**Background**

Fertiliser and feed plants still stack filled woven bags by hand. They need a bag palletizing robot arm, with its gripper, to stand between a roller conveyor and pallets inside a fenced cell. We expect to build 60 a year.

**Goals**

- Handle one granule-filled bag at a time: 25 to 50 kg, 350 × 650 mm, 100 to 140 mm thick. The woven cloth leaks air.
- Carry 120 kg on top of the gripper's own mass, so that plants can fit heavier tools later.
- Move 500 bags an hour, 4,000 hours a year.
- Pick at 700 mm height with the bag's centre 1,000 mm from the robot's axis. Stack with centres 1,300 to 2,100 mm out and undersides 150 to 1,700 mm above the floor.
- Turn through at least 300° and keep bags level.
- Never drop a bag when power or air fails.

**Constraints**

- The fixed base fits a plot 900 mm square; installed mass is at most 1,200 kg.
- Conveyor rollers are 50 mm in diameter at 75 mm pitch, across the bag's length.
- Tool interface: ISO 9409-1-125-6-M10.
- Supply: 400 V three-phase and air at 5 bar. The control cabinet stands outside the fence.
- Abrasive, corrosive dust, 5 to 40 °C. Robot safety to ISO 10218.
- Parts and labour for arm and gripper: EUR 30,000, without the cabinet.
- The maker is a general machinery builder with turning, milling (500 mm travel), flat and bore grinding for longer work, sheet-metal work, welding and painting. Its suppliers offer castings of all kinds, forgings, extrusions, plastic and rubber mouldings, formed sheet, gears, printed parts, heat treatment and catalogue drives.

The designer's answer:

## What hangs on the wrist

The gripper will weigh about 45 kg, so the flange carries 165 kg. At 2.1 m that is 165 × 9.81 × 2.1 = 3.4 kN m before the arm's own weight or any braking. A cycle may last 7.2 s.

## An arm that moves only near its base

| Layout | At the brief's limits | Verdict |
|---|---|---|
| Gantry | Legs must straddle pallet and conveyor | Misses the 900 mm plot |
| Jointed arm, a reducer in each joint | The shoulder holds over 3.4 kN m, so it needs a larger reducer than the waist | Works, but costs too much |
| Pantograph on two slides | Screws turn modest motor torque into slide force | Chosen |

Pivot D slides radially and pivot A vertically. With links of 240 and 1200 mm, the wrist moves six times as far as D and five times as far as A. Slides of 250 and 460 mm give it 1500 and 2300 mm.

The farthest, highest stack position puts A and D 399 mm apart. Links of 200 and 1000 mm would lie flat at 400, so they are too short. Ours flatten at 480, and the controller stops at 420. D runs 1436 mm above the floor, near the middle of the wrist's working heights. That sets the pedestal at 900 mm to the top of the base plate.

Two rods and an elbow crank keep the wrist level without another motor. Each rod has right- and left-hand threads, so turning its tube levels the flange.

## Four drives

| Axis | Drive | Gives | Needs |
|---|---|---|---|
| Waist | 28.6 N m motor, 106:1 hollow gearhead | 28.6 × 106 × 0.8 = 2.4 kN m rated, 6 peak | About 5.5 kN m in bursts: 165 kg at 2.1 m and the arm make 1,100 kg m² (estimate), at 5 rad/s² |
| Reach | 19.1 N m, 2:1 belts, 16 mm lead | 13.5 kN rated, 33 peak | Up to 4.7 kN from the links' weight (estimate); at the waist's top speed the load pulls outward with 6 × 165 × 2.62² × 2.1 = 14.3 kN more, in bursts |
| Lift | 28.6 N m, 2:1 belts, 20 mm lead | 16.1 kN | 5 × 165 × 9.81 = 8.1 kN; about 15 with the arm (estimate) |
| Wrist | 2.39 N m, 57:1 | 109 N m | 6 kg m² × 10 rad/s² = 60 N m |

A rack on the lift would need 600 N m at a 40 mm pinion radius, hence another reducer. The screw asks 15,000 × 0.020 / 2π / 2 / 0.9 = 27 N m of the motor, and its brake holds 43. Each slide has two belts side by side. Either holds the load, and a sensor watches each.

The gearhead's bearings carry the whole arm: 12.7 kN m allowed against an estimated 9.2. This saves a slewing ring.

The lift screw stands 139 mm beside the load, which twists the carriage. With a 50 kg bag the lift holds about 11.6 kN (estimate). If the far rail takes the whole twist, each of its blocks, 140 mm apart, sees 11.6 × 139 / 140 = 11.5 kN. With a load factor of 1.5, size 35 ball blocks last 50 × (49.5/17.3)³ = 1,170 km. Roller blocks last 100 × (57.9/17.3)^(10/3) = 5,600 km. At 0.4 m a cycle we run 800 km a year, so the lift gets rollers. The reach has balls; how long they last under the waist's torque, with blocks 113 mm apart, must still be worked out.

## Long, true seats from a short mill

Rail beds are 549 mm long and columns 784, beyond the mill's 500. One machined weldment is therefore out. Plates and bars are ground loose, then screwed and dowelled on bare metal. A ground tie holds both columns in one plane. Each far rail lies against four pins, and the near rail is set parallel to it.

The arms pose the same problem. Their hubs are welded in with stock in the seats, and both seats of a pivot are ground in line afterwards.

## Hollow arms

The arms are boxes of 6 mm S355. At the elbow the forearm carries 185 kg × 9.81 × 1.2 m = 2.2 kN m. Its two sides alone, less the bores, have a section modulus of 102 cm³, which gives 21 MPa at rest. The welds' fatigue, at 500 × 4,000 = 2 million cycles a year, is yet to be calculated. The depth serves stiffness. The hanging tool twists this box when the waist brakes, so its strips turn across it near both ends.

Pivots run on 40 mm pins in paired tapered roller bearings. D has larger ones, as it takes the waist's torque as a tilt. Seal lips point outward, so that spent grease leaves and dust stays out.

## Holding a leaking bag

Suction fails on woven cloth, and side clamps rely on friction against a soft load. Fingers reach under the bag: 12 mm rods at 75 mm pitch pass the 25 mm roller gaps with 6.5 mm each side.

Half a 50 kg bag at the fingertips, 80 mm inside the jaw's axis, opens a jaw with 20 N m. The cylinder holds it shut with 2120 N × 82 mm = 174 N m. A check valve in the closing port traps the air, and the jaws' valves keep their state without current. A presser steadies the bag from above.

## Materials and processes at 60 a year

| Family | Material | Process and what it asks |
|---|---|---|
| Pedestal, base | S235; stop post S355; gearhead's seat C45 | Laser-cut, rolled, welded; seat turned |
| Frame plates, beds, columns | S235; rear web, head and motor plates S355 | Laser-cut or sawn; ground joining faces |
| Carriages, arms, crank | S355 | Laser-cut, bent, welded; turned hubs |
| Pivot pins | 42CrMo4 | Turned, quenched and tempered, ground |
| Pivot caps | C45 | Turned, sleeve and bore in one chucking |
| Wrist bracket | Aluminium A356 | Sand-cast; 1.2° draft from its foot |
| Gripper frame | Aluminium 6061-T6 | Laser-cut plate, sawn bar |
| Fingers, jaw plates | Stainless 304 | Bent |
| Side covers | ABS | Vacuum-formed; drafted skirt, large radii |

The covers differ in hand, so each injection mould would serve only 60 parts a year. The cost aim rules that out. Motors, gearheads, screws, guides, bearings, cylinders and valves are bought.

## Cables through a turning waist

Two bundles rise through a 65 mm bore, and the pedestal's height gives them length to twist. Wrist cables, the gripper's cable and air follow the levelling rods in a conduit; the last two then hang in a free loop to the gripper. Two sensors over one cam slow the waist from 120° and stop it at 166°.

## Building and servicing it

The order is pedestal, gearhead, floor plate, lift frame, far wall, reach bed, near wall. Carriages and arms follow, then screws, motors and belts, wrist, rods and gripper. Covers go on last. Jack screws tension the belts. A 30 mm bar through the side plates blocks the lift carriage during service. The links' weight pushes the reach carriage with up to 4.7 kN, so it has a lock of its own, for when its belts or motor come off. With the front apron off, an M8 × 50 bolt and its washer go through the screw's pulley into the head plate, where the thrust bearing's threads are open for 7.6 mm. The push turns the screw with 4700 × 0.016 / 2π = 12 N m, which is 300 N on the bolt at 40 mm radius. Nine 12 mm holes face eight threads, so one pair always meets, wherever the carriage stands, and the slack belts slide off over the bolt's head.

## Check

| Target | Verdict |
|---|---|
| 120 kg above the gripper | To be tested: the lift's 15 kN and the waist's 9.2 kN m are estimates; the first is only 7% under its rated 16.1, so the arm's mass must be taken from the model before release |
| Bag sizes | To be tested: 356 mm between jaw plates, but 350.5 between their screws' heads, which must be sunk; presser covers 85 to 160 mm |
| 500 bags an hour | To be tested: two half turns take 2 × (180/150 + 2.62/5) = 3.4 s of the 7.2; with the full 165 kg the waist may need gentler ramps |
| Pick and stack positions | Met: tool axis 865 to 2365 mm out, bag's underside 52 to 2352 mm high; A and D at most 399 apart, or 401 with the 30 mm that the fingers need to swing clear; limit 420 |
| Conveyor rollers | Met: 6.5 mm each side of a finger; the conveyor's frame must leave the fingers' way free |
| 300° turn | Met: 330°, and still 300° if the stronger waist stop takes 15° at each end |
| Bags level | Met in geometry: each rod is 1,200 mm between eyes, like its arm, on equal throws; set at assembly; tilt under load needs a sum |
| Bag held on failure | To be tested, leakage included |
| 900 mm plot | Met for the base: 670 mm foot; sockets reach 378 mm from the axis, which leaves 72 mm for plugs and cables |
| 1,200 kg | Met: 990 kg |
| Tool flange, 400 V, 5 bar | Met: six M10 on a 125 mm circle; 400 V motors; at 5 bar a jaw holds 174 N m against 20 |
| Dust, temperature, ISO 10218 | Not met until the waist has its stronger stop and the lift's rails and screw have a cover: the arms' slot is open and relies on the fence, which doesn't stop dust; the rest to be tested |
| EUR 30,000 | Not costed: quotes and hours have to be added up first; served by the slides, weldments and formed covers |

Weak spots, of which I accept the first two; the others stay open:

- The far lift rail wears first.
- Both far corners and the near bottom corner of the slides' travel are closed to the wrist.
- A 350 mm bag has 3 mm each side between the jaw plates, and hardly any at their screws' heads. The buyer must say how far filled bags bulge.
- The gearheads' bolt circles need checking against the supplier's drawings.

I don't accept the waist's stop post, which absorbs only a run at slow-zone speed, about 0.3 kJ. If the slow zone fails, the arm at its full 2365 mm, some 1,300 kg m² with 165 kg (estimate), brings ½ × 1,300 × 2.62² = 4.5 kJ, and the motor's 6 kN m push in another 1.6 kJ over 15°. Before release the stop must be made to absorb these 6.1 kJ within 15° at each end, half of the 30° we turn beyond the brief; the slow zone moves in as far, and pivot D must be checked for the jolt. The model still has the weak stop post and the old slow zone.

design.py (build123d, millimetres) builds the pieces and their assembly, and ends with product, the parts list, where each made piece names the folder of its shop programs. Its other words: bodies: what moves as one, the first standing still; joins: how the copies of a body hold; joints: a tree, each at 0 in the pose drawn; stops: copies that meet at the end of a range; loops: pins that close a linkage; couples: gears, screws, belts and cables; order: each copy with the way it comes from, and how far; show: about six seconds of the product at work; stands: false if it is held, hung or bolted down; mounted: what a wall, door or bench holds; yearly: how many are made in a year; spec: the ratings, loads, sizes and flows of such a product; drives: what moves each axis; tools: tool points with their payload; harnesses: wires and cables with their ends, holds and runs, cut to length. Part 1 of 5:

FILE: design.py
"""Four-axis pantograph palletizer on a round pedestal, with a finger gripper for bags.

Pivots: A on the lift slide, D on the reach slide, B on the rear arm, C at the forearm's tail, E the elbow, F the wrist.
F = 6 D - 5 A. Two rods and a crank on the elbow pin keep the wrist level. The arm points toward -x.
"""
import functools
import math
from collections import defaultdict

from build123d import *


X, Y, Z = Vector(1, 0, 0), Vector(0, 1, 0), Vector(0, 0, 1)
CUT = Mode.SUBTRACT
ON_BASE = (Align.CENTER, Align.CENTER, Align.MIN)
UNDER = (Align.CENTER, Align.CENTER, Align.MAX)

# Metric screws: pitch, tap drill, clearance hole, counterbore
PITCH = {4: 0.7, 5: 0.8, 6: 1, 8: 1.25, 10: 1.5, 12: 1.75, 16: 2, 20: 2.5}
TAP_DRILL = {4: 3.3, 5: 4.2, 6: 5, 8: 6.8, 10: 8.5, 12: 10.2, 16: 14, 20: 17.5}
CLEAR = {4: 4.5, 5: 5.5, 6: 6.6, 8: 9, 10: 11, 12: 13.5, 16: 17.5, 20: 22}
COUNTERBORE = {6: 11, 8: 14.5, 12: 19.5}
CENTRE = [(0, 0)]


def polar(radius, degrees):
    return radius * math.cos(math.radians(degrees)), radius * math.sin(math.radians(degrees))


def circle_of(diameter, count, start=0):
    return [polar(diameter / 2, start + k * 360 / count) for k in range(count)]


def grid(xs, ys):
    return [(x, y) for x in xs for y in ys]


def shifted(points, *centres):
    return [(x + u, y + v) for u, v in centres for x, y in points]


def rising(degrees):
    """The direction of a link that points forward and so many degrees upward."""
    run, rise = polar(1, degrees)
    return Vector(-run, 0, rise)


# ---- Linkage
LONG, SHORT = 1200, 240
ARM_ANGLE, FOREARM_ANGLE, WRIST_ANGLE = 67.5, -4, 28
LIFT_X, REACH_Z = 200, 1436  # the lines on which A and D run
REACH_ENDS, LIFT_ENDS = (-210, 40), (1147, 1607)  # 250 and 460 at the slides: 1500 and 2300 at the wrist
# Beyond each end a sensor trips and the drive brakes; after the overrun two buffers have 15 to give before steel meets steel
TRIP, REACH_OVERRUN, LIFT_OVERRUN = 2, (22, 4), (15, 30)  # shorter where weight helps to brake; inward, the buffers are spent before the lower rod meets the lift rail
SPAN = (rising(ARM_ANGLE) + rising(FOREARM_ANGLE)) * SHORT
A = Vector(LIFT_X, 0, REACH_Z - SPAN.Z)
B, C, D = A + rising(ARM_ANGLE) * SHORT, A + rising(ARM_ANGLE) * (LONG + SHORT), A + SPAN
E = D + rising(ARM_ANGLE) * LONG
F = E + rising(FOREARM_ANGLE) * LONG
LOWER_THROW, UPPER_THROW = (115, 78), (-115, 108)  # the levelling rods' eyes, from D, E and F

# ---- Pedestal and base
BAR_T, SKIM, EDGE_SKIM = 25, 0.4, 0.5  # plate, and the stock that is ground off a seat and off a cut edge
FACED_T = BAR_T - SKIM
FOOT_D, FOOT_BORE, FOOT_T = 670, 440, 20
ANCHOR_CIRCLE, ANCHOR_START = 530, 12  # M20 floor anchors
ANCHORS = circle_of(ANCHOR_CIRCLE, 8, ANCHOR_START)
DOORS, DOOR_ANGLE, DOOR_Z = (33, 147), 40, (70, 390)  # the anchors are tightened and checked through these
DOOR_LAP, DOOR_T = (4, 20), 2  # degrees and mm
DOOR_SCREWS = grid([way * (DOOR_ANGLE + DOOR_LAP[0]) / 2 for way in (-1, 1)], (DOOR_Z[0] + 10, DOOR_Z[1] - 10))
SHELL_D, SHELL_T, SHELL_H = 640, 10, 830
FLANGE_D, FLANGE_T = 650, 25
BAND_H = 45
RIB_SIZE, RIB_ANGLE, RIB_Z = (10, 12, 550), 225, 150
BAND_SHEET = (FLANGE_D, (FLANGE_D - SHELL_D) // 2, BAND_H)  # outside diameter, thickness, height
DOOR_SHEET = (SHELL_D + 2 * DOOR_T, DOOR_T, DOOR_Z[1] - DOOR_Z[0] + 2 * DOOR_LAP[1], DOOR_ANGLE + 2 * DOOR_LAP[0])  # and angle
DOOR_HOLES = shifted(DOOR_SCREWS, (DOOR_SHEET[3] / 2, DOOR_LAP[1] - DOOR_Z[0]))
BASE_Z = FOOT_T + SHELL_H + FLANGE_T
BASE_TOP = BASE_Z + FLANGE_T
DUCT_W, DUCT_H, DUCT_WALL, DUCT_L, DUCT_Y, DUCT_Z = 250, 150, 6, 70, 275, 140
WINDOW_ANGLE, WINDOW_H = math.degrees(math.asin((DUCT_W / 2 + 0.3) / (SHELL_D / 2 - SHELL_T))), DUCT_H + 0.4
DUCT_FLANGE, DUCT_FLANGE_T, PANEL_T = (300, 200), 8, 3
PANEL_SCREWS = grid((-139, 0, 139), (-89, 89))
PANEL_SOCKETS = {"lift": (85, 30), "reach": (85, -30), "waist": (35, 0), "wrist": (-35, 30), "signal": (-35, -30)}
PANEL_IO, PANEL_AIR, PANEL_EARTH = (-85, 30), (-85, -30), (0, 52)
POST_Y, POST_T, POST_CLIP_Z, POST_CLIP_X = -16, 8, 270, 44
POST_EARTHS, MAIN_EARTH, RIM_EARTHS = grid((130, -130), (22,)), (90, 290), (78, 102)  # studs: x and height; angle and height; angles
RISER_D, RISER_H = 290, 45 + SKIM
SKIRT_D, SKIRT_T, SKIRT_H = 380, 4, 116
TUBE_D, TUBE_WALL, TUBE_L, TUBE_Z = 70, 2.5, 276, BASE_Z - 14
STOP_RADIUS, STOP_ANGLE, STOP_D, STOP_H = 250, 147, 45, 115
BASE_BOLTS = circle_of(550, 8, STOP_ANGLE - 22.5)
# Two sensors pass over one cam. With one of them on it the drives' safety unit holds the waist to 40 degrees a second, and with both it stops it.
# From top speed the loaded arm brakes in 42 degrees, from the slow zone's speed in 3; the lug meets the stop post at 170
WAIST_RANGE, WAIST_SLOW, WAIST_TRIP = (-165, 165), 120, 166
CAM_RADIUS, CAM_ANGLE, CAM_HALF = 207, 19, 180 - (WAIST_SLOW + WAIST_TRIP) / 2
RV_D, RV_FLANGE, RV_H, RV_SHAFT_D, RV_PILOT_D, RV_BORE, RV_INPUT = 390, 30, 105, 260, 310, 76, (98, 71)  # gearhead of size 260C
RV_CASE_BOLTS, RV_SHAFT_BOLTS = circle_of(350, 16, 11.25)[1:-1], circle_of(200, 8)

# ---- Waist frame; heights are from the deck, the top of its floor plate
FLOOR_Z = BASE_TOP + RISER_H + RV_H
DECK = FLOOR_Z + FACED_T
FLOOR_X, TONGUE_Y, TONGUE_SCREWS = (-380, 284), 95, (-70, 0, 70)  # a tongue runs on between the lift blocks to the column tie
FLOOR_SCREWS, FLOOR_DOWELS = grid([86 * k - 344 for k in range(8)], (-11,)), grid((-300, 228), (-11,))
DOWEL_D, DOWEL_L, DIAMOND_FIT = 8, 20, 8.02  # the diamond pins have p6 shanks
SIDE_Y, SIDE_T = 190, 10
OUTER_Y = SIDE_Y + SIDE_T
LIFTING_EYES, PROP_HOLE = [(-400, 380), (320, 690)], (297, 330)  # for shackles, and for a 30 bar that blocks the lift carriage during service
BAR_W, DATUM_H = 80, 5  # beds and columns, and how far the pins stand out that a rail is pushed against
BED_X, BED_TOP, COLUMN_X, COLUMN_Z = (-392, 157), 196, 365, (-24, 760)
BED_MID, COLUMN_MID, COLUMN_TOP, COLUMN_BACK = sum(BED_X) / 2, sum(COLUMN_Z) / 2, COLUMN_Z[1], COLUMN_X + FACED_T
BED_SCREWS, COLUMN_SCREWS = [115 * k for k in range(-2, 3)], [130 * k - 325 for k in range(6)]  # from the middle
BED_DOWELS, COLUMN_DOWELS = (-200, 200), (-290, 290)
INNER_Y, EDGE_Y, BACK_T = 122, 176, 12  # the two rows of screws in a column's back, and the tie's plate
TIE_BOLTS, TIE_DOWELS = grid((-EDGE_Y, -INNER_Y, INNER_Y, EDGE_Y), (-345, -260, -130, 130, 260)), (-195, 195)
TIE_FOOT_BOLTS, REAR_SCREWS = grid(TONGUE_SCREWS, (-FACED_T / 2 - COLUMN_MID,)), grid((INNER_Y, EDGE_Y), (345,))
TIE_TOP, TIE_GAP_Y, TIE_GAP_Z = 690, 84, 250  # the rear arm leans back between the tie's legs
END_BOLTS, END_DOWEL = (124, 174), 149  # in the ends of beds and columns
WEB_T, BRIDGE_X, WEB_SCREWS, WEB_TOP, WEB_SEAT_Y = 20, 43, (100, 138), BED_TOP - FACED_T, 108
FRONT_WEB_X = 2 * BED_MID - BRIDGE_X - WEB_T
SIDE_SCREWS = (grid([BED_MID + x for x in BED_SCREWS], (BED_TOP - FACED_T / 2,)) + grid((FRONT_WEB_X + WEB_T / 2, BRIDGE_X + WEB_T / 2), WEB_SCREWS),
               grid((COLUMN_X + FACED_T / 2,), [COLUMN_MID + z for z in COLUMN_SCREWS]))  # into beds and webs, and into a column
SIDE_DOWELS = (FLOOR_DOWELS, grid([BED_MID + x for x in BED_DOWELS], (BED_TOP - FACED_T / 2,)),
               grid((COLUMN_X + FACED_T / 2,), [COLUMN_MID + z for z in COLUMN_DOWELS]))  # each pair is a round and a diamond pin
RAIL_Y, RAIL_W, BLOCK_W, GUIDE_H = 146, 34, 70, 55  # size 35 guides: balls for the reach; rollers for the lift, whose screw stands beside its load
REACH_RAIL, LIFT_RAIL, RAIL_SINK = (545, 7, 80, 29), (780, 19, 40, 30.2), 12  # length, screws, their pitch, height; their counterbores
BLOCK_SCREWS, BLOCK_PORT, BLOCK_L = grid((-25, 25), (-25, 25)), (48, 34, 38), {"Guide block": 112, "Roller block": 124}
REACH_BLOCKS, LIFT_BLOCKS = grid((-88, 25), (-RAIL_Y, RAIL_Y)), grid((-RAIL_Y, RAIL_Y), (-20, 120))
REACH_SCREW_H, LIFT_SCREW_Y = 175, 139
MOTOR_Y = 295
WAIST_MOTOR, REACH_MOTOR, LIFT_MOTOR = (108, MOTOR_Y), (MOTOR_Y, 220), (182, MOTOR_Y)  # for belts of 640, 888 and 608
SERVOS = {"Waist": (279, 1), "Reach": (235, -1), "Lift": (279, 1)}  # length; sockets turned toward the flange (1) or away
MOTOR_BOLTS, MOTOR_PILOT, PILOT_PLAY = circle_of(200, 4, 45), 114.3, 0.06  # 180 servo flange
MOTOR_PLATE_T, CLAMP_SCREWS, BELT_TAKE_UP = 15, grid((-78, 78), (-28, 28)), 8
JACK_X, JACK_EAR, JACK_L = 106, (-90, -70), 40
SOCKET_OUT, SOCKET_SIDE, SOCKET_BACK, SOCKET_L = 116, 35, 30, 30  # the motors' angled sockets
SHELF_T, SHELF_TOP, BELT_WAY = 20, 85, 86  # the waist belt's way through the far side and the shelf
HEAD_T, HEAD_END, REACH_HEAD_H = SHELF_T - SKIM, MOTOR_Y + 57, 254
REACH_HEAD_BOLTS = grid([way * y for y in END_BOLTS for way in (-1, 1)], (BED_TOP - FACED_T / 2,))
REACH_HEAD_DOWELS = grid((-END_DOWEL, END_DOWEL), (BED_TOP - FACED_T / 2,))
PAD_X, PAD_L, PAD_BOLTS = 75, 65, (17, 47)
LIFT_HEAD_BOLTS = grid((COLUMN_X + FACED_T / 2,), END_BOLTS) + grid([PAD_X + x for x in PAD_BOLTS], (SIDE_Y - BAR_T / 2,))
LIFT_HEAD_DOWELS = [(COLUMN_X + FACED_T / 2, END_DOWEL)]
THRUST_D, THRUST_W, THRUST_BOLTS, HEAD_BORE = 100, 38, circle_of(80, 8, 22.5), 62  # ZKLF 30100 bearings
THRUST_Z, LOCKNUT_T = MOTOR_PLATE_T, 12  # from the motor's flange
BEARING_D, BEARING_W = 52, 15  # 6205 bearings
NUT_BOLTS = [polar(39, half + a) for half in (0, 180) for a in (-45, -15, 15, 45)]  # DIN 69051 flange of a size 40 nut, hole pattern 2
NUT_D, NUT_FLANGE_D, NUT_FLANGE_T, LEADS, NUT_LENGTHS = 63, 93, 14, {"Reach": 16, "Lift": 20}, {"Reach": 88, "Lift": 110}
NUT_BORE, NUT_SEAT = NUT_D + 0.5, (104, 2)  # on its spot face the nut finds its place on the screw, close to the thrust bearing, before it is screwed tight
TAIL_T, TAIL_BOLTS = 20, grid((0,), (-39, 39))
REACH_SCREW_L, LIFT_SCREW_L = 440, COLUMN_TOP - MOTOR_PLATE_T - TAIL_T  # from the motor's flange to the thread's end
BELT_W, BELT_MID = 40, 57.5  # HTD 8M; its middle from the motor's flange
TWIN_BELTS = [BELT_MID + way * (BELT_W / 4 + 0.5) for way in (-1, 1)]  # weight loads both slides, so each has two of half the width
MOTOR_TEETH, SCREW_TEETH = 24, 48
LOCK_HOLES, LOCK_HOLE_D = circle_of(80, 9), 12  # during service an M8x50 locks a screw through its pulley, in the open end of a thrust bolt's thread; nine face eight, so one pair always meets
WATCH_AT, WATCH_T, WATCH_H, WATCH_SCREWS = (117, 230), 15, 45, (-29, 29)
REACH_WATCH_AT = (237, 262)  # y, height
WATCH_EYES = [(y, z - MOTOR_PLATE_T - HEAD_T) for y, z in zip((-13, 13), TWIN_BELTS)]
SEAT_DEPTH, HEAD_SINK = 3, 8.5  # the blocks' seats in the saddles; counterbores for M8
REACH_DROP = REACH_Z - DECK - BED_TOP - GUIDE_H - BAR_T + SEAT_DEPTH  # from each pivot to its saddle
LIFT_BACK = COLUMN_X - GUIDE_H - BAR_T + SEAT_DEPTH - LIFT_X
REACH_PLATE_X, LIFT_PLATE_Z, SADDLE_Y, DOG_Y = (-125, 65), (-58, 163), 182, 187
REACH_DOG, LIFT_DOG = (-55, -5), (35, 85)
LIFT_NUT_Z, BRACKET_T, REACH_BRACKET_T = 47, 30, 40  # the lift's nut bracket is welded along two edges, the reach's hangs by one
WELD_ROOM = 15  # from a block's screw to what is welded on beside it: its counterbore, and the land for a fillet of 6
BUFFER_D, BUFFER_L = 40, 35
REACH_NUT_X = BRIDGE_X - BUFFER_L - REACH_OVERRUN[1] - REACH_ENDS[1] - REACH_BRACKET_T  # the bracket's front face, from D
FRONT_BUFFERS, REAR_BUFFERS, EAR_W = grid((-88, 88), (263,)), grid((-84, 84), (REACH_SCREW_H,)), 44  # y, height
TOP_BUFFERS, LOW_BUFFERS = grid((295,), (118, 162)), grid((262,), (-RAIL_Y, RAIL_Y))  # x, y
LOW_BUFFER_Z, GUSSET_T = DECK + BUFFER_L + LIFT_OVERRUN[0] - LIFT_ENDS[0], 15  # from A
NOTCH_Y, NOTCH_Z = 60, 138  # the rear arm lies down into the screw bridge
SENSORS = [(end + dog + way * TRIP, BED_TOP + GUIDE_H + 11) for end, dog, way in zip(REACH_ENDS, REACH_DOG, (-1, 1))]
SENSORS += [(COLUMN_X - GUIDE_H - 11, end - DECK + dog + way * TRIP) for end, dog, way in zip(LIFT_ENDS, LIFT_DOG, (-1, 1))]
WAIST_SENSORS = [polar(CAM_RADIUS, CAM_ANGLE + 180 + way * (WAIST_TRIP - WAIST_SLOW) / 2) for way in (1, -1)]
SCREW_HOOD_Z, SCREW_HOOD_W, SCREW_HOOD_SCREWS = 228, 76, grid((BED_X[0] - HEAD_T / 2,), (-26, 26))
RAIL_HOOD_Z, RAIL_HOOD_SCREWS = 278, grid((-180, 180), (293,))
GLAND, ENCODER_GLAND, FRAME_EARTH = (-40, 125), (-100, 88), (-65, 35)
BOX_AT, BOX_SIZE, BOX_WALL, BOX_SCREWS, LID_SCREWS = (-265, 165), (200, 150, 118), 1.5, grid((-60, 60), (-60, 60)), grid((-92, 92), (-67, 67))
LEAD_D = 4.3  # of a sensor
GLAND_SIZES = {"Box gland 5": (16, 19, 5, CENTRE), "Box gland 9": (20, 24, 9, CENTRE), "Lead gland": (16, 19, LEAD_D, CENTRE),  # thread, flats, cable, bores
               "Four-lead gland": (20, 24, LEAD_D, circle_of(8, 4, 45)), "Six-lead gland": (25, 30, LEAD_D, circle_of(12, 6))}
BOX_GLANDS = {"waist": ("Box gland 5", -56, 64), "reach": ("Box gland 5", -56, 92), "lift": ("Box gland 5", -28, 96), "wrist": ("Box gland 5", 18, 58),  # y, depth
              "trunk": ("Box gland 9", 4, 96), "arm sensor": ("Lead gland", 50, 48), "sensors": ("Four-lead gland", 48, 84), "frame": ("Six-lead gland", -20, 56)}
BOARD_X, BOARD_SIZE, BOARD_HOLES, BOARD_LIFT = -15, (150, 90), grid((-69, 69), (-39, 39)), 10
CELL_X = 56
NEAR_CLIPS, FAR_CLIPS, DECK_CLIP = [(320, 400), (130, 250), (-15, 262)], [(-93, 590), (-140, 590), (-128, 270), (-320, 350)], (-215, -85)
TAB_X, TAB_CLIP = -48, (-325, 240)
APRON_Y, APRON_X = 150, -370

# ---- Covers: corners (x, height, radius), and how far the bevel runs in from the side that follows each
COVER_RIM = [(-392, -25, 85), (438, -25, 125), (398, 850, 125), (75, 850, 220), (-245, 667, 1300), (-483, 365, 200), (-483, 140, 220)]
COVER_BEVELS = [70, 108, 70, 58, 58, 70, 70]
COVER_DEPTH, COVER_SKIRT, COVER_DRAFT, COVER_WALL = 200, 120, 7, 4
COVER_POSTS = [(-310, 72), (255, 75), (280, 530), (0, 715), (-345, 385)]
COVER_POST_D, COVER_HOLE, COVER_GAP = 16, 7, 1
SLIT_HEIGHTS, VENT_HEIGHTS = [188 + 32 * k for k in range(5)], (90, 141)
SLIT_BANKS, VENT_BANK = ((-348, -70), (-40, 238)), (-234, 144)

# ---- Arms and pivots
WALL, BEND_R = 6, 10
NARROW, WIDE, TAPER = 50, 70, 150  # half widths of the upright arms below and above the crease
FRONT_R, FRONT_CREASE = 66, 400
REAR_R, REAR_CREASE = 58, 800
REAR_BACK = [(0, REAR_R), (SHORT, 88), (610, 100), (REAR_CREASE + 15, 72), (LONG + SHORT, 72)]
HUB_D, SHORT_HUB, LONG_HUB = 90, 55, 75  # half lengths
PIN_D, CUP_D, CUP_W, SEAL_W, SLEEVE_D = 40, 68, 19, 8, 50  # 32008 bearings and 50 x 68 x 8 seals
PIN_FIT, CUP_FIT, HUB_BORE, BUSH_D = PIN_D - 0.02, CUP_D - 0.03, 58, 60  # g6 and N7
ROOT_HUB_D, ROOT_CUP_D, ROOT_CUP_W, ROOT_BORE = 104, 80, 32, 70  # pivot D takes the waist's torque as a tilt: 33208 bearings, C0 132 kN
ROOT_FIT, HUB_PLAY = ROOT_CUP_D - 0.03, 0.4  # the hubs float in the side plates and are welded last, on the jig's mandrels
SLEEVE_FIT, CAP_BORE, CAP_FLOOR, LONG_CAP_FLOOR = SLEEVE_D - 0.03, PIN_D + 0.02, 6, 8
GAP, LUG_T, SHIM = 2, 20, 1
GREASE_D, GREASE_AT = 3.5, 80  # the cross hole that feeds a pivot's two bearings, from the pin's end
SEAL_GAP = 0.5  # between a seal's back and the bearing's cone: the lips point outward, so that spent grease leaves under them
SEAL_LEAD = (1.8, 4)  # the DIN 3760 chamfer that takes a sleeve of 50 in under the lip
CAP_D, CAP_T, CAP_SCREWS = 88, 12, circle_of(70, 4, 45)
CREASE_RIB = (6, 120, 3)  # across each side of the upright arms
LINK_R = (46, 44)  # a short link's eyes at B and D
# The parallelogram flattens as A and D part, in both far corners. The controller keeps them within 420; at 422 a lobe on the short link
# trips a sensor on the front arm; at 442 two urethane sleeves on the rear arm meet the links' edges, and they give to 451
ARM_STOP, STOP_PIN_D, STOP_SLEEVE = (SHORT + 137, -15), 36, (86, LUG_T + GAP)
TRIP_SPAN, LOBE_R, LOBE_ANGLE, SENSOR_ANGLE, SENSOR_GAP = 422, 56, 25, 35, 2
SENSOR_TAB_R, SENSOR_Y, ARM_CLIP, CLIP_BOSS_H = 66, 66, (118, -40), 14
STOP_OPENING = (math.asin((LINK_R[0] + STOP_SLEEVE[0] / 2) / math.dist(ARM_STOP, (SHORT, 0))) - math.asin((LINK_R[0] - LINK_R[1]) / SHORT)
                - math.atan2(ARM_STOP[1], ARM_STOP[0] - SHORT))
STOP_SPAN = 2 * SHORT * math.cos(STOP_OPENING / 2)
FOREARM_Y, BOSS_D, BOSS_SPIGOT = 79, 104, 88
FOREARM_TOP = [(LONG, 64), (80, 122), (-140, 103)]
FOREARM_BOTTOM = [(-170, -112), (20, -118), (500, -84), (LONG, -64)]
WINDOWS, WINDOW_SIZE = (323, 650, 977), (215, 50)
BULKHEAD_AT = 486
TOP_KNEE, BOTTOM_KNEE = (1100, 22), (200, -28)  # just beyond the outer windows each strip turns across the forearm
CRANK_Y, CRANK_T, CRANK_BAR_T, CRANK_HUB_L, CRANK_BEARING_W = 145, 15, 20, 47, 15
CRANK_RING_T, CRANK_RING_SCREWS = 3, circle_of(79, 6)
BALL_W, ROD_SPACER_T, HORN_SINK = 21, 5, (26, 5)
HORN_BACK, HORN_ROUND = 125, 40  # the rod horn's lower rear corner: how far behind D, and its radius
ROD_Y = CRANK_Y - ROD_SPACER_T - BALL_W / 2
ROD_D, ROD_WALL, ROD_NUT, ROD_COLLAR = 28, 3, 34, 10
BAND_W, BAND_T, BAND_REACH = 16, 1.5, 17  # the two halves of a swivel clamp that holds the conduit to a rod

# ---- Wrist, from F
WRIST_X, WRIST_FOOT, WRIST_HEEL, WRIST_SEAT_Y = -105, -61, 48, 68
WRIST_PIN_D, WRIST_PIN_FIT, WRIST_SPOT_D = 35, 35.04, 48
PIN_COLLAR, PIN_FLAT = ROD_Y - BALL_W / 2 - WRIST_SEAT_Y, 6.5  # the wrist rod pin, from the near cheek
PIN_STUB = (CRANK_Y - WRIST_SEAT_Y - 1, CRANK_Y - WRIST_SEAT_Y + 6)
PIN_THREAD = (PIN_STUB[1] + 3, PIN_STUB[1] + 22)
PIN_FOOT, STRUT_HEAD = 24, (0.5, 5)  # the pin ends clear of the motor; the strut's head: its play off the far cheek, its thickness
ADAPTER_T, ADAPTER_PILOT, ADAPTER_H = 8, 112, 20
WRIST_RV_D, WRIST_RV_H, WRIST_RV_FLANGE, WRIST_OUTPUT_D, WRIST_RV_PILOT = 145, 49, 24, 105, 96  # size 20E
WRIST_BOLTS, WRIST_OUTPUT_BOLTS, WRIST_MOTOR_BOLTS = circle_of(132, 8, 22.5), circle_of(62, 8), circle_of(90, 4, 45)
WRIST_MOTOR_L, WRIST_SOCKET_Z, WRIST_SOCKET_Y, WRIST_SOCKET_L = 129, 108, 18, 44
TOOL_D, TOOL_T, TOOL_RECESS, TOOL_PILOT_H = 200, 27, 3, 8
TOOL_BOLTS, TOOL_DOWEL, TOOL_PILOT = circle_of(125, 6, 30), (62.5, 0), 80  # ISO 9409-1-125-6-M10
HOSE_BRACKET_T, HOSE_CLIPS = 8, [(-46, 0), (-76, 86)]  # from the upper rod's eye

# ---- Gripper, from the tool flange's face: x across the jaws, y along the bag
NECK_H, PLATE_T, RAIL, RAIL_L, RAIL_AT = 37, 12, 30, 800, 150
RAIL_TOP = -NECK_H - PLATE_T
TOP_SCREW_X, TIE_X, TIE_W, TIE_SCREWS = 85, 365, 70, (-15, 15)
LOOP_CLIP_Y, AIR_CLIP = 18.5, (-60, 100)
JAW_X, JAW_Z, JAW_STROKE = 135, -152, 60  # the stroke opens a jaw by 45 degrees
LEVER_L, LEVER_ANGLE, LEVER_T = 82, 81, 15  # square to its cylinder when the jaw is shut
JAW_SHAFT_D, JAW_BAR_D, HANGER_BORE, KEYWAY = 25, 30, 44, (15.8, 8)
JAW_KEY_L, KEY_DEPTH, HANGER_FIT = 22, 4, BEARING_D - 0.03
CYLINDER_L, CLEVIS_PIN_D = 232, 16  # ISO 21287 80 x 60, from pin to pin
REAR_CLEVIS, ROD_CLEVIS = (90, 50), (32, 16)  # width and gap: ISO 15552 MP2 of size 80, and ISO 8140 M16x1.5
LEVER_EYE, CYLINDER_RUN = polar(LEVER_L, LEVER_ANGLE), polar(CYLINDER_L, LEVER_ANGLE - 90)
ANCHOR_X, CYLINDER_Z = JAW_X + LEVER_EYE[0] + CYLINDER_RUN[0], JAW_Z + LEVER_EYE[1] + CYLINDER_RUN[1]
ANCHOR_SCREWS = grid((6,), [way * (REAR_CLEVIS[1] - LUG_T - 1) / 2 for way in (-1, 1)])
HANGER_T, HANGER_SCREWS = 20, grid((-25, 25), (RAIL_TOP - RAIL / 2 - JAW_Z,))
HANGER_Y, SWING_Y, SWING_T = RAIL_AT + RAIL / 2, 215, 25
FINGER_BAR, FINGER_BAR_L = (60, -111), 570  # the middle of its top, from the jaw shaft
KEY_Y = SWING_Y + SWING_T / 2 - 0.5
FINGER_D, FINGER_BEND, FINGER_SCREW, FINGERS = 12, 24, 12, [75 * (k - 3.5) for k in range(8)]
FINGER_PATH = [(0, 0), (0, -50), (16, -130), (-140, -130)]
BAG_SIZE = (346, 650, 110)
BAG_Z = JAW_Z + FINGER_BAR[1] + FINGER_PATH[-1][1] + FINGER_D / 2
PRESSER_MOUNT, PRESSER_SCREWS = grid((-46, 46), (-14, 14)), grid((-18, 18), (-13, 13))
PRESSER_H, PRESSER_T, SHEET_T = 130, 3, 2
PRESSER_TRAVEL = (-25, 50)
VALVE_X, VALVE_SCREWS, VALVE_H = -258, grid((0,), (-62, 62)), 50  # on the far rail's inner face, clear of the forearm
SWITCH_SIZE, SWITCH_EAR = (22, 10, 8), 3  # magnetic switches on the cylinders
JAW_SWITCHES, PRESSER_SWITCH = {"shut": (44, 30), "open": (104, 16)}, (6, -19)  # their screws
SWITCH_CLIPS = grid((90, -90), (109,))


# ======== Sketch and feature helpers

def outline(corners):
    """A polygon; a corner (x, y, r) is rounded."""
    with BuildSketch() as s:
        with BuildLine():
            Polyline(*[c[:2] for c in corners], close=True)
        make_face()
        for x, y, r in (c for c in corners if len(c) > 2):
            fillet(s.vertices().sort_by_distance((x, y, 0))[0], r)
    face = s.sketch.face()
    return face if face.normal_at().Z > 0 else -face


def belted(circles):
    """The outline that a belt takes round circles (x, y, r), listed anticlockwise; r = 0 is a corner."""
    normals = [math.degrees(math.atan2(b[1] - a[1], b[0] - a[0]) - math.acos((a[2] - b[2]) / math.dist(a[:2], b[:2])))
               for a, b in zip(circles, circles[1:] + circles[:1])]
    rim = lambda c, angle: Vector(c[:2]) + Vector(polar(c[2], angle))
    with BuildSketch() as s:
        with BuildLine():
            for k, c in enumerate(circles):
                come, go = normals[k - 1], normals[k]
                if c[2]:
                    ThreePointArc(rim(c, come), rim(c, come + (go - come) % 360 / 2), rim(c, go))
                Line(rim(c, go), rim(circles[(k + 1) % len(circles)], go))
        make_face()
    face = s.sketch.face()
    return face if face.normal_at().Z > 0 else -face


def folded(points, thickness, radius, wrap_to=None):
    """The section of a sheet bent along its middle line; wrap_to ends it in a rolled half circle."""
    with BuildSketch() as s:
        with BuildLine():
            if len(points) > 2:
                FilletPolyline(*points, radius=radius + thickness / 2)
            else:
                Line(*points)
            if wrap_to:
                TangentArc(points[-1], wrap_to, tangent=Vector(points[-1]) - Vector(points[-2]))
        trace(line_width=thickness)
    return s.sketch


def half_section(corners):
    """Corners (radius, z) of a turned piece, ready to revolve about z."""
    return Plane.XZ * outline(corners)


def facing(origin, normal, x_dir=X):
    return Plane(origin, x_dir=x_dir, z_dir=normal)


def top(z):
    return Plane.XY.offset(z)


def underside(z):
    return facing((0, 0, z), -Z)


def pierce(points, diameter):
    """Round holes in the sketch that is being drawn."""
    with Locations(*points):
        Circle(diameter / 2, mode=CUT)


def sink(face, points, section):
    """Takes a turned tool (radius, depth) out of the part at points of a face."""
    tool = Solid.revolve(half_section([(0, 0), *[(r, -depth) for r, depth in section]]), 360, Axis.Z)
    with Locations(*[face.location * Pos(*p) for p in points]):
        add(tool, mode=CUT)


def drill(face, points, diameter, depth):
    sink(face, points, [(diameter / 2, 0), (diameter / 2, depth), (0, depth)])


def tap(face, points, m, depth, drilled=0):
    """Blind tapped holes, drilled at least three pitches deeper than the thread."""
    r, floor = TAP_DRILL[m] / 2, max(drilled, depth + 3 * PITCH[m])
    sink(face, points, [(m / 2, 0), (m / 2, depth), (r, depth), (r, floor), (0, floor + 0.6 * r)])


def dowel_holes(face, points):
    """Blind reamed holes for half a dowel."""
    r, pilot, depth = DOWEL_D / 2, (DOWEL_D - 0.25) / 2, DOWEL_L / 2 + 2
    sink(face, points, [(r, 0), (r, depth), (pilot, depth), (pilot, depth + 0.5), (0, depth + 0.5 + 0.6 * pilot)])


def counterbore(face, points, m, head, depth):
    sink(face, points, [(COUNTERBORE[m] / 2, 0), (COUNTERBORE[m] / 2, head), (CLEAR[m] / 2, head), (CLEAR[m] / 2, depth), (0, depth)])


def countersink(face, points, m, depth):
    sink(face, points, [(1.12 * m, 0), (CLEAR[m] / 2, 1.12 * m - CLEAR[m] / 2), (CLEAR[m] / 2, depth), (0, depth)])


def bearing_seat(diameter, depth, bore, length):
    """The section of a chamfered seat with the bore that goes on behind it."""
    return [(diameter / 2 + 0.5, 0), (diameter / 2, 0.5), (diameter / 2, depth), (bore / 2, depth), (bore / 2, length), (0, length)]


def motor_slots(motor, angle):
    """Slots for a motor's pulley and for the screws of its plate, which slides along the angle."""
    with Locations(Pos(*motor) * Rot(0, 0, angle - 90)):
        SlotCenterToCenter(BELT_TAKE_UP, 80, rotation=90, mode=CUT)
        with Locations(*CLAMP_SCREWS):
            SlotCenterToCenter(BELT_TAKE_UP, 14.5, rotation=90, mode=CUT)


def radial(radius, degrees, z):
    return facing((*polar(radius, degrees), z), (*polar(1, degrees), 0), Z)


def rolled(diameter, thickness, height, degrees=359.9):
    """A rolled sheet that stands on z = 0 and starts at +x."""
    with BuildPart() as p:
        with BuildSketch(Plane.XZ):
            with Locations((diameter / 2, 0)):
                Rectangle(thickness, height, align=(Align.MAX, Align.MIN))
        revolve(revolution_arc=degrees)
    return p.part


def rail_screws(rail):
    """Where a rail's screws lie, from its middle."""
    _, count, pitch, _ = rail
    return [pitch * (k - (count - 1) / 2) for k in range(count)]


def ring(outer, inner, height, edge=0):
    with BuildPart() as p:
        with BuildSketch():
            Circle(outer / 2)
            Circle(inner / 2, mode=CUT)
        extrude(amount=height)
        if edge:
            chamfer(p.edges().filter_by(GeomType.CIRCLE), edge)
    return p.part


def height_at(line, x):
    """The height of a polyline at x."""
    (x0, y0), (x1, y1) = next((a, b) for a, b in zip(line, line[1:]) if min(a[0], b[0]) <= x <= max(a[0], b[0]))
    return y0 + (y1 - y0) * (x - x0) / (x1 - x0)


# ======== Pedestal and base

def make_floor_ring():
    with BuildPart() as p:
        with BuildSketch():
            Circle(FOOT_D / 2)
            Circle(FOOT_BORE / 2, mode=CUT)
            pierce(ANCHORS, CLEAR[20])
        extrude(amount=FOOT_T)
    return p.part


def shell_windows():
    """For the socket duct and the doors: from angle, to angle, from z, to z."""
    duct = (90 - WINDOW_ANGLE, 90 + WINDOW_ANGLE, DUCT_Z - FOOT_T - WINDOW_H / 2, DUCT_Z - FOOT_T + WINDOW_H / 2)
    return [duct] + [(a - DOOR_ANGLE / 2, a + DOOR_ANGLE / 2, DOOR_Z[0] - FOOT_T, DOOR_Z[1] - FOOT_T) for a in DOORS]


def make_pedestal_shell():
    with BuildPart() as p:
        add(rolled(SHELL_D, SHELL_T, SHELL_H))
        for start, end, low, high in shell_windows():
            extrude(top(low) * outline([(0, 0), polar(SHELL_D, start), polar(SHELL_D, end)]), high - low, mode=CUT)
        for angle, z in shifted(DOOR_SCREWS, *grid(DOORS, (-FOOT_T,))):
            drill(radial(SHELL_D / 2, angle, z), CENTRE, 6, SHELL_T + 1)
        drill(radial(SHELL_D / 2, MAIN_EARTH[0], MAIN_EARTH[1] - FOOT_T), CENTRE, 6, SHELL_T + 1)
    return p.part


def make_pedestal_door():
    with BuildPart() as p:
        add(rolled(*DOOR_SHEET))
        for angle, z in DOOR_HOLES:
            drill(radial(SHELL_D / 2 + DOOR_T, angle, z), CENTRE, COVER_HOLE, DOOR_T + 1)
    return p.part


def make_top_band():
    return rolled(*BAND_SHEET)


def make_pedestal_rib():
    with BuildPart() as p:
        Box(*RIB_SIZE, align=(Align.MIN, Align.CENTER, Align.MIN))
    return p.part


def make_top_ring():
    with BuildPart() as p:
        with BuildSketch():
            Circle(FLANGE_D / 2)
            Circle(235, mode=CUT)
            with PolarLocations(ANCHOR_CIRCLE / 2 - 20, len(ANCHORS), ANCHOR_START):  # a drill or a socket reaches each anchor from above
                SlotCenterToCenter(40, 44, mode=CUT)
            pierce(BASE_BOLTS, 20)
        extrude(amount=FLANGE_T)
        tap(radial(FLANGE_D / 2, RIM_EARTHS[0], FLANGE_T / 2), CENTRE, 6, 13)
    return p.part


def make_socket_duct():
    with BuildPart() as p:
        with BuildSketch():
            RectangleRounded(DUCT_W, DUCT_H, 2 * DUCT_WALL)
            RectangleRounded(DUCT_W - 2 * DUCT_WALL, DUCT_H - 2 * DUCT_WALL, DUCT_WALL, mode=CUT)
        extrude(amount=DUCT_L)
    return p.part


def make_duct_flange():
    with BuildPart() as p:
        with BuildSketch():
            RectangleRounded(*DUCT_FLANGE, 12)
            RectangleRounded(DUCT_W - 2 * DUCT_WALL, DUCT_H - 2 * DUCT_WALL, DUCT_WALL, mode=CUT)
            pierce(PANEL_SCREWS, 6)
        extrude(amount=DUCT_FLANGE_T)
    return p.part


def make_connector_plate():
    with BuildPart() as p:
        with BuildSketch():
            RectangleRounded(*DUCT_FLANGE, 12)
            pierce(PANEL_SCREWS, CLEAR[6])
            pierce(list(PANEL_SOCKETS.values()), 25.4)
            pierce([PANEL_IO, PANEL_AIR], 16.4)
            pierce([PANEL_EARTH], CLEAR[6])
        extrude(amount=PANEL_T)
    return p.part


def make_cable_post():  # holds the lower ends of the two bundles that twist with the waist
    height = POST_CLIP_Z - FOOT_T
    with BuildPart() as p:
        with BuildSketch():
            add(outline([(-260, 0), (260, 0), (260, 40, 8), (65, 40, 30), (65, height + 20, 8), (-65, height + 20, 8), (-65, 40, 30), (-260, 40, 8)]))
            pierce(grid((-POST_CLIP_X, POST_CLIP_X), (height,)) + POST_EARTHS, 6)
        extrude(amount=POST_T)
    return p.part


def make_base_plate():
    with BuildPart() as p:
        with BuildSketch():
            Circle(FLANGE_D / 2)
            Circle(TUBE_D / 2 + 0.2, mode=CUT)
            pierce(BASE_BOLTS, CLEAR[20])
            pierce(RV_SHAFT_BOLTS, CLEAR[16])
            pierce([polar(STOP_RADIUS, STOP_ANGLE)], STOP_D + 0.4)
        extrude(amount=FLANGE_T)
        tap(radial(FLANGE_D / 2, RIM_EARTHS[1], FLANGE_T / 2), CENTRE, 6, 13)
    return p.part


def make_reducer_seat():  # centres the reducer's slow shaft
    bore, pilot, rim = TUBE_D / 2 + 0.25, RV_SHAFT_D / 2 + 0.02, RISER_D / 2
    with BuildPart() as p:
        revolve(half_section([(bore + 1, 0), (rim - 1, 0), (rim, 1), (rim, RISER_H + 5), (rim - 1, RISER_H + 6), (pilot + 1, RISER_H + 6),
                              (pilot, RISER_H + 5), (pilot, RISER_H), (bore, RISER_H), (bore, 1)]))
        drill(top(RISER_H), RV_SHAFT_BOLTS, CLEAR[16], RISER_H)
    return p.part


def make_base_drum():
    return rolled(SKIRT_D, SKIRT_T, SKIRT_H)


def make_waist_cam():  # lies under one waist sensor in the slow zones, and under both where the frame has turned too far
    with BuildPart() as p:
        with BuildSketch():
            Circle(CAM_RADIUS + 9)
            Circle(SKIRT_D / 2, mode=CUT)
            add(outline([(0, 0), polar(SKIRT_D, -CAM_HALF), polar(SKIRT_D, CAM_HALF)]), mode=Mode.INTERSECT)
        extrude(amount=POST_T)
    return p.part


def make_cable_tube():
    return ring(TUBE_D, TUBE_D - 2 * TUBE_WALL, TUBE_L)


def make_tube_collar():  # a smooth mouth for the cables
    seat, bore = TUBE_D / 2 + 0.1, TUBE_D / 2 - TUBE_WALL
    with BuildPart() as p:
        revolve(half_section([(seat + 0.5, -8), (39, -8), (39, 5), (38, 6), (bore + 4, 6), (bore, 1), (bore, 0), (seat, 0), (seat, -7.5)]))
    return p.part


def make_stop_post():
    with BuildPart() as p:
        Cylinder(STOP_D / 2, FLANGE_T + STOP_H, align=ON_BASE)
    return p.part


# ======== Waist frame

def make_frame_floor():
    with BuildPart() as p:
        with BuildSketch():
            half = [(FLOOR_X[0], SIDE_Y), (FLOOR_X[1], SIDE_Y), (FLOOR_X[1], TONGUE_Y, 5), (COLUMN_BACK, TONGUE_Y)]
            add(outline(half + [(c[0], -c[1], *c[2:]) for c in half[::-1]]))
            pierce(CENTRE, RV_PILOT_D + 0.6)
            well = [(120, 58), (LIFT_X - 35, 58, 5), (LIFT_X - 35, 92, 5), (LIFT_X + 45, 92, 10)]  # pivot A dips into it at the end of its stroke
            add(outline(well + [(c[0], -c[1], *c[2:]) for c in well[::-1]]), mode=CUT)
            pierce(RV_CASE_BOLTS, CLEAR[12])
            pierce(shifted(TAIL_BOLTS, (LIFT_X, LIFT_SCREW_Y)) + LOW_BUFFERS, 8)
            pierce([DECK_CLIP], 6)
            pierce(WAIST_SENSORS, 12)  # M12 x 1
        extrude(amount=FACED_T)
        tap(underside(0), grid((APRON_X,), (-APRON_Y, APRON_Y)), 6, 13)
        tap(facing((COLUMN_BACK, 0, FACED_T / 2), X, Y), grid(TONGUE_SCREWS, (0,)), 10, 23)
        for side in (-1, 1):
            edge = facing((0, side * SIDE_Y, FACED_T), Y * side)
            tap(edge, [(x, -side * z) for x, z in FLOOR_SCREWS], 10, 23)
            dowel_holes(edge, [(x, -side * z) for x, z in FLOOR_DOWELS])
    return p.part


SIDE_FOOT = [(COLUMN_BACK + SIDE_T, -FACED_T, 20), (434, 50, 90)]


def side_plate(edge, window, outer_face):
    """What both side plates share: the ways to pins A, B and D, the cable passages, and the holes that join the frame."""
    with BuildPart() as p:
        with BuildSketch():
            add(outline(edge))
            add(outline(window), mode=CUT)
            pierce([(A.X, A.Z - DECK)], 96)
            pierce([*LIFTING_EYES, PROP_HOLE], 31)
            pierce([GLAND], 40.5)
            pierce([ENCODER_GLAND], 32.5)
            pierce(FLOOR_SCREWS + SIDE_SCREWS[1], CLEAR[10])
            pierce(sum(SIDE_DOWELS, []), DOWEL_D)
            pierce(shifted(RAIL_HOOD_SCREWS, (BED_MID, 0)), 6)
        extrude(amount=SIDE_T)
        countersink(outer_face, [(x, z * outer_face.z_dir.Z) for x, z in SIDE_SCREWS[0]], 10, SIDE_T)
    return p.part


def make_near_side():
    edge = [(BED_X[0], -FACED_T, 20), *SIDE_FOOT, *COVER_RIM[2:]]
    window = [(-310, 305, 30), (245, 305, 40), (245, 790, 40), (75, 790, 40), (40, 690, 60), (-120, 680, 200), (-310, 480, 80)]
    with BuildPart() as p:
        add(side_plate(edge, window, top(SIDE_T)))
        drill(top(SIDE_T), SENSORS, 12, SIDE_T)  # M12 x 1
        drill(top(SIDE_T), shifted(BOARD_HOLES, (BOX_AT[0] + BOARD_X, BOX_AT[1])), 4, SIDE_T)
        drill(top(SIDE_T), NEAR_CLIPS + shifted(BOX_SCREWS, BOX_AT), 6, SIDE_T)
    return p.part


def make_far_side():
    edge = [(BED_X[0], -FACED_T, 20), *SIDE_FOOT, (402, COLUMN_TOP - SHIM), (PAD_X - 2, COLUMN_TOP - SHIM), (PAD_X - 2, 838), COVER_RIM[4],
            (-478, 371, 60), (-478, 322, 5), (BED_X[0], 322)]
    window = [(-270, 305, 40), (180, 305, 40), (180, 570, 40), (-160, 570, 80), (-270, 450, 80)]
    with BuildPart() as p:
        add(side_plate(edge, window, underside(0)))
        with BuildSketch():  # for the waist belt, with room to lift it over the reducer's shaft
            with Locations((WAIST_MOTOR[0], SHELF_TOP + 6)):
                RectangleRounded(BELT_WAY, 75, 6, align=(Align.CENTER, Align.MAX))
        extrude(amount=SIDE_T, mode=CUT)
        drill(top(SIDE_T), [*FAR_CLIPS, FRAME_EARTH], 6, SIDE_T)
    return p.part


def datum_pins(rail):  # in place of a milled shoulder, as the bars are longer than the mill's travel
    return grid([rail[0] // 8 * k for k in (-3, -1, 1, 3)], (-(RAIL_W + DOWEL_D) / 2,))


def rail_seat(length, rail, side_screws, side_dowels):
    """A bar, ground all over; the rail lies on z = 0 and the side plate is at +y. Its ends are alike, so that it serves either side."""
    with BuildPart() as p:
        with Locations((0, SIDE_Y - RAIL_Y)):
            Box(length, BAR_W - SKIM, FACED_T, align=(Align.CENTER, Align.MAX, Align.MAX))
        drill(top(0), datum_pins(rail), DOWEL_D, FACED_T)
        drill(top(0), grid(rail_screws(rail), (0,)), 8, FACED_T)
        edge = facing((0, SIDE_Y - RAIL_Y, -FACED_T / 2), Y)
        tap(edge, grid(side_screws, (0,)), 10, 23)
        dowel_holes(edge, grid(side_dowels, (0,)))
        for way in (-1, 1):
            end = facing((way * length / 2, -RAIL_Y, -FACED_T / 2), X * way, Y)
            tap(end, grid(END_BOLTS, (0,)), 12, 24)
            dowel_holes(end, [(END_DOWEL, 0)])
    return p.part


BED_BOLTS = grid([x + WEB_T / 2 - BED_MID for x in (FRONT_WEB_X, BRIDGE_X)], (EDGE_Y - RAIL_Y,))


def make_rail_bed():
    with BuildPart() as p:
        add(rail_seat(BED_X[1] - BED_X[0], REACH_RAIL, BED_SCREWS, BED_DOWELS))
        drill(top(0), BED_BOLTS, CLEAR[8], FACED_T)
    return p.part


def make_column():
    with BuildPart() as p:
        add(rail_seat(COLUMN_Z[1] - COLUMN_Z[0], LIFT_RAIL, COLUMN_SCREWS, COLUMN_DOWELS))
        drill(top(0), sorted({(way * z, abs(y) - RAIL_Y) for y, z in TIE_BOLTS + REAR_SCREWS for way in (-1, 1)}), 10, FACED_T)
        dowel_holes(underside(-FACED_T), grid(TIE_DOWELS, (RAIL_Y - INNER_Y,)))
    return p.part


def bed_web(foot, notch):
    """A cross web with a milled seat under each bed; notch: the right half of the edge between the seats."""
    half = [(SIDE_Y, foot), (SIDE_Y, WEB_TOP), (WEB_SEAT_Y, WEB_TOP), *notch]
    with BuildPart() as p:
        extrude(outline(half + [(-c[0], *c[1:]) for c in half[::-1]]), WEB_T)
        tap(facing((0, WEB_TOP, WEB_T / 2), Y), grid((-EDGE_Y, EDGE_Y), (0,)), 8, 17)
        for side in (-1, 1):
            tap(facing((side * SIDE_Y, 0, WEB_T / 2), X * side, Y), grid(WEB_SCREWS, (0,)), 10, 23)
    return p.part


def make_front_web():  # the nut bracket passes over it
    return bed_web(60, [(WEB_SEAT_Y, 146, 6), (32, 118, 20)])


def make_screw_bridge():  # carries the rear buffers; the reach screw ends free in its notch
    with BuildPart() as p:
        add(bed_web(80, [(WEB_SEAT_Y, BED_TOP, 5), (NOTCH_Y, BED_TOP, 5), (NOTCH_Y, NOTCH_Z, 8)]))
        drill(top(WEB_T), REAR_BUFFERS, 8, WEB_T)
    return p.part

def make_column_tie():
    """From the columns' middle. Both columns and the floor's tongue lie on its ground face, z = 0, and its legs brace the columns sideways."""
    foot, high, gap = (z - COLUMN_MID for z in (-FACED_T, TIE_TOP, TIE_GAP_Z))
    half = [(SIDE_Y - 1, foot, 5), (SIDE_Y - 1, high, 5), (TIE_GAP_Y, high, 20), (TIE_GAP_Y, gap, 30)]
    with BuildPart() as p:
        with BuildSketch():
            add(outline(half + [(-y, z, r) for y, z, r in half[::-1]]))
            pierce(TIE_BOLTS + TIE_FOOT_BOLTS, CLEAR[10])
            pierce(grid((-INNER_Y, INNER_Y), TIE_DOWELS), DOWEL_D)
        extrude(amount=BACK_T - SKIM)
    return p.part


def make_head_pad():
    with BuildPart() as p:
        extrude(outline([(0, 0), (0, -100, 10), (PAD_L, -100, 10), (PAD_L, 0)]), BAR_T)
        tap(facing((0, 0, BAR_T / 2), Y), grid(PAD_BOLTS, (0,)), 12, 24)
    return p.part


def make_head_shim():  # brings the pad level with the column's ground end; drawn at its middle size
    with BuildPart() as p:
        with BuildSketch():
            RectangleRounded(PAD_L, BAR_T - 1, 2, align=(Align.MIN, Align.CENTER))
            pierce(grid(PAD_BOLTS, (0,)), CLEAR[12])
        extrude(amount=SHIM)
    return p.part


def make_motor_shelf():
    with BuildPart() as p:
        with BuildSketch():
            add(outline([(-105, OUTER_Y), (105, OUTER_Y), (105, HEAD_END, 15), (-105, HEAD_END, 15)]))
            motor_slots((0, MOTOR_Y), 90)
            with Locations((0, OUTER_Y)):
                SlotCenterToCenter(2 * (MOTOR_Y - OUTER_Y) + BELT_TAKE_UP, BELT_WAY, rotation=90, mode=CUT)
        extrude(amount=SHELF_T)
    return p.part


def make_shelf_gusset():
    with BuildPart() as p:
        extrude(outline([(0, 0), (135, 0), (135, -10), (12, SHELF_T - SHELF_TOP), (0, SHELF_T - SHELF_TOP)]), POST_T)
    return p.part


def make_motor_plate():
    """Carries a motor; two jack screws in its ears push it off the far side plate and so tension the belt."""
    half = [(JACK_X + 11, JACK_EAR[0], 3), (JACK_X + 11, JACK_EAR[1], 3), (90, JACK_EAR[1], 3), (90, 90, 18)]
    with BuildPart() as p:
        with BuildSketch():
            add(outline(half + [(-x, y, r) for x, y, r in half[::-1]]))
            pierce(CENTRE, MOTOR_PILOT + PILOT_PLAY)
            pierce(MOTOR_BOLTS, 12)
            pierce(CLAMP_SCREWS, 12)
        extrude(amount=MOTOR_PLATE_T)
        drill(facing((0, JACK_EAR[1], MOTOR_PLATE_T / 2), Y), grid((-JACK_X, JACK_X), (0,)), 8, JACK_EAR[1] - JACK_EAR[0])
    return p.part


def make_waist_lug():
    with BuildPart() as p:
        extrude(outline([(-30, 0), (-30, -80, 8), (30, -80, 8), (30, 0)]), BAR_T)
    return p.part


def make_lug_gusset():  # passes over the stop post
    with BuildPart() as p:
        extrude(outline([(6, 0), (28, 0), (28, -6), (6, -30), (0, -30), (0, -6)]), GUSSET_T)
    return p.part


def make_conduit_tab():
    reach = TAB_CLIP[0] + OUTER_Y
    with BuildPart() as p:
        with BuildSketch():
            add(outline([(0, -25), (0, 25), (reach - 15, 15, 6), (reach - 15, -15, 6)]))
            pierce([(reach, 0)], 6)
        extrude(amount=POST_T)
    return p.part


def head_plate(shape, screw, bolts, dowels):
    """Its ground face, z = 0, lies on the ground ends of beds or column, and the thrust bearing is screwed to the same face."""
    with BuildPart() as p:
        with BuildSketch():
            add(shape)
            pierce(bolts, CLEAR[12])
            pierce(dowels, DOWEL_D)
            pierce([screw], HEAD_BORE)
            pierce(shifted(THRUST_BOLTS, screw), 8)
        extrude(amount=HEAD_T)
    return p.part


def make_reach_head():
    """Seen from the front, where the motor is on the left. The buffers meet its two ears, and the screw's hood lies in its notch."""
    low, high, (ear, ear_z), notch = REACH_MOTOR[1] - 100, REACH_MOTOR[1] + 100, FRONT_BUFFERS[1], SCREW_HOOD_W / 2 + 1
    crest = [(ear + EAR_W / 2, REACH_HEAD_H), (ear + EAR_W / 2, ear_z + 25, 8), (ear - EAR_W / 2, ear_z + 25, 8), (ear - EAR_W / 2, REACH_HEAD_H),
             (notch, REACH_HEAD_H), (notch, SCREW_HOOD_Z)]
    with BuildSketch() as s:
        add(outline([(-188, 60, 5), (188, 60, 5), (188, REACH_HEAD_H, 5), *crest, *[(-c[0], *c[1:]) for c in crest[::-1]], (-OUTER_Y, REACH_HEAD_H, 5),
                     (-OUTER_Y, high, 10), (-HEAD_END, high, 15), (-HEAD_END, low, 15), (-240, low, 30)]))
        motor_slots((-MOTOR_Y, REACH_MOTOR[1]), 0)
        pierce([(y - REACH_WATCH_AT[0], REACH_WATCH_AT[1] + WATCH_T / 2) for y in WATCH_SCREWS], 6)
    with BuildPart() as p:
        add(head_plate(s.sketch, (0, REACH_SCREW_H), REACH_HEAD_BOLTS, REACH_HEAD_DOWELS))
        tap(facing((0, REACH_HEAD_H, HEAD_T / 2), Y), grid((-APRON_Y, APRON_Y), (0,)), 6, 10)
        tap(facing((0, SCREW_HOOD_Z, HEAD_T / 2), Y), [(y, 0) for _, y in SCREW_HOOD_SCREWS], 6, 10)
    return p.part


def make_lift_head():
    back, side = COLUMN_BACK - 0.5, LIFT_MOTOR[0] + 105
    with BuildSketch() as s:
        add(outline([(PAD_X, 80, 10), (back, 80, 5), (back, SIDE_Y, 5), (side, OUTER_Y + 50, 30), (side, HEAD_END, 15), (PAD_X, HEAD_END, 15)]))
        motor_slots(LIFT_MOTOR, 90)
        pierce(TOP_BUFFERS, 8)
        pierce(shifted(grid((WATCH_T / 2,), WATCH_SCREWS), WATCH_AT), 6)
    return head_plate(s.sketch, (LIFT_X, LIFT_SCREW_Y), LIFT_HEAD_BOLTS, LIFT_HEAD_DOWELS)


def make_sensor_post():  # holds a sensor against each of a slide's two belts
    with BuildPart() as p:
        with BuildSketch():
            Rectangle(2 * WATCH_SCREWS[1] + 14, WATCH_H, align=(Align.CENTER, Align.MIN))
            pierce(WATCH_EYES, 12)  # M12 x 1
        extrude(amount=WATCH_T)
        drill(facing((0, WATCH_H, WATCH_T / 2), Y), grid(WATCH_SCREWS, (0,)), CLEAR[6], WATCH_H)
    return p.part


def make_tail_block():
    """The 6205 bearing at the lift screw's foot floats in it. It slides on the deck into line, with the nut run down, and is then screwed tight."""
    with BuildPart() as p:
        with BuildSketch():
            SlotOverall(2 * TAIL_BOLTS[1][1] + 18, 70, rotation=90)
            Circle(BEARING_D / 2, mode=CUT)
        extrude(amount=TAIL_T)
        chamfer(p.faces().sort_by(Axis.Z)[-1].inner_wires().edges(), 0.5)
        drill(top(TAIL_T), TAIL_BOLTS, CLEAR[8], TAIL_T)
    return p.part


def make_pulley_washer():
    with BuildPart() as p:
        Cylinder(22, 8, align=ON_BASE)
        chamfer(p.edges().filter_by(GeomType.CIRCLE), 0.5)
        countersink(top(8), [(0, 0)], 10, 8)
    return p.part


# ======== Carriages, each from its pivot

BLOCK_SEATS = [(RAIL_Y - BLOCK_W / 2 - 0.02, RAIL_Y + BLOCK_W / 2 + 0.02), (-DOG_Y - 1, BLOCK_W / 2 + 1 - RAIL_Y)]  # the far blocks lie in a groove, the near ones float


def make_reach_saddle():
    (front, back), (dog0, dog1) = REACH_PLATE_X, REACH_DOG
    with BuildPart() as p:
        extrude(outline([(front, -SADDLE_Y, 5), (dog0, -SADDLE_Y), (dog0, -DOG_Y), (dog1, -DOG_Y), (dog1, -SADDLE_Y), (back, -SADDLE_Y, 5),
                         (back, DOG_Y, 5), (front, DOG_Y, 5)]), BAR_T)
        for start, end in BLOCK_SEATS:
            extrude(outline([(front, start), (back, start), (back, end), (front, end)]), SEAT_DEPTH, mode=CUT)
        counterbore(top(BAR_T), shifted(BLOCK_SCREWS, *REACH_BLOCKS), 8, HEAD_SINK, BAR_T)
        tap(facing((front, 0, SEAT_DEPTH - BED_TOP - GUIDE_H), -X, -Y), FRONT_BUFFERS, 8, 18)
    return p.part


def eye_plate(shape):
    """A 20 plate with the bore and the tapped holes for a pivot cap, which lies on its top."""
    with BuildPart() as p:
        with BuildSketch():
            add(shape)
            Circle(SLEEVE_D / 2, mode=CUT)
        extrude(amount=LUG_T)
        chamfer([e for e in p.edges().filter_by(GeomType.CIRCLE) if e.is_closed], 0.5)
        drill(top(LUG_T), CAP_SCREWS, 6, LUG_T)
    return p.part


def make_reach_lug():
    return eye_plate(belted([(-75, -REACH_DROP, 0), (65, -REACH_DROP, 0), (0, 0, 50)]))


def make_lift_lug():
    return eye_plate(belted([(LIFT_BACK, -30, 0), (LIFT_BACK, LIFT_NUT_Z + BRACKET_T, 0), (-10, LIFT_NUT_Z + BRACKET_T - 20, 20), (0, 0, 50)]))


def nut_bracket(shape, thickness=BRACKET_T, thread=BRACKET_T):
    with BuildPart() as p:
        with BuildSketch():
            add(shape)
            Circle(NUT_BORE / 2, mode=CUT)
        extrude(amount=thickness)
        drill(top(thickness), CENTRE, *NUT_SEAT)
        chamfer(ShapeList(e for e in p.edges() if e.is_closed).sort_by(Axis.Z)[-1], 0.5)
        tap(top(thickness), NUT_BOLTS, 8, thread)
    return p.part


def make_reach_nut_bracket():  # its wings meet the rear buffers; the screw's hood passes its notch
    high, notch = BED_TOP + GUIDE_H - SEAT_DEPTH - REACH_SCREW_H, SCREW_HOOD_W / 2 + 4
    half = [(30, -50, 20), (105, -22, 8), (105, high), (notch, high), (notch, SCREW_HOOD_Z - 4 - REACH_SCREW_H, 5)]
    return nut_bracket(outline(half + [(-c[0], *c[1:]) for c in half[::-1]]), REACH_BRACKET_T, 22)


def make_lift_nut_bracket():
    inner, outer = LIFT_SCREW_Y - SHORT_HUB - GAP - LUG_T, LIFT_SCREW_Y - DOG_Y
    return nut_bracket(outline([(inner, -10), (inner, LIFT_BACK), (outer, LIFT_BACK), (outer, -40, 15), (38, -40, 15)]))


def make_buffer_lug():  # stands upright between a lower block's screws, and meets a buffer on the deck
    tip, high = LOW_BUFFERS[0][0] - BUFFER_D / 2 + 2 - LIFT_X, LIFT_NUT_Z - 22
    with BuildPart() as p:
        extrude(outline([(tip, LOW_BUFFER_Z), (LIFT_BACK, LOW_BUFFER_Z), (LIFT_BACK, high), (LIFT_BACK - 10, high), (tip, LOW_BUFFER_Z + 12)]), GUSSET_T)
    return p.part
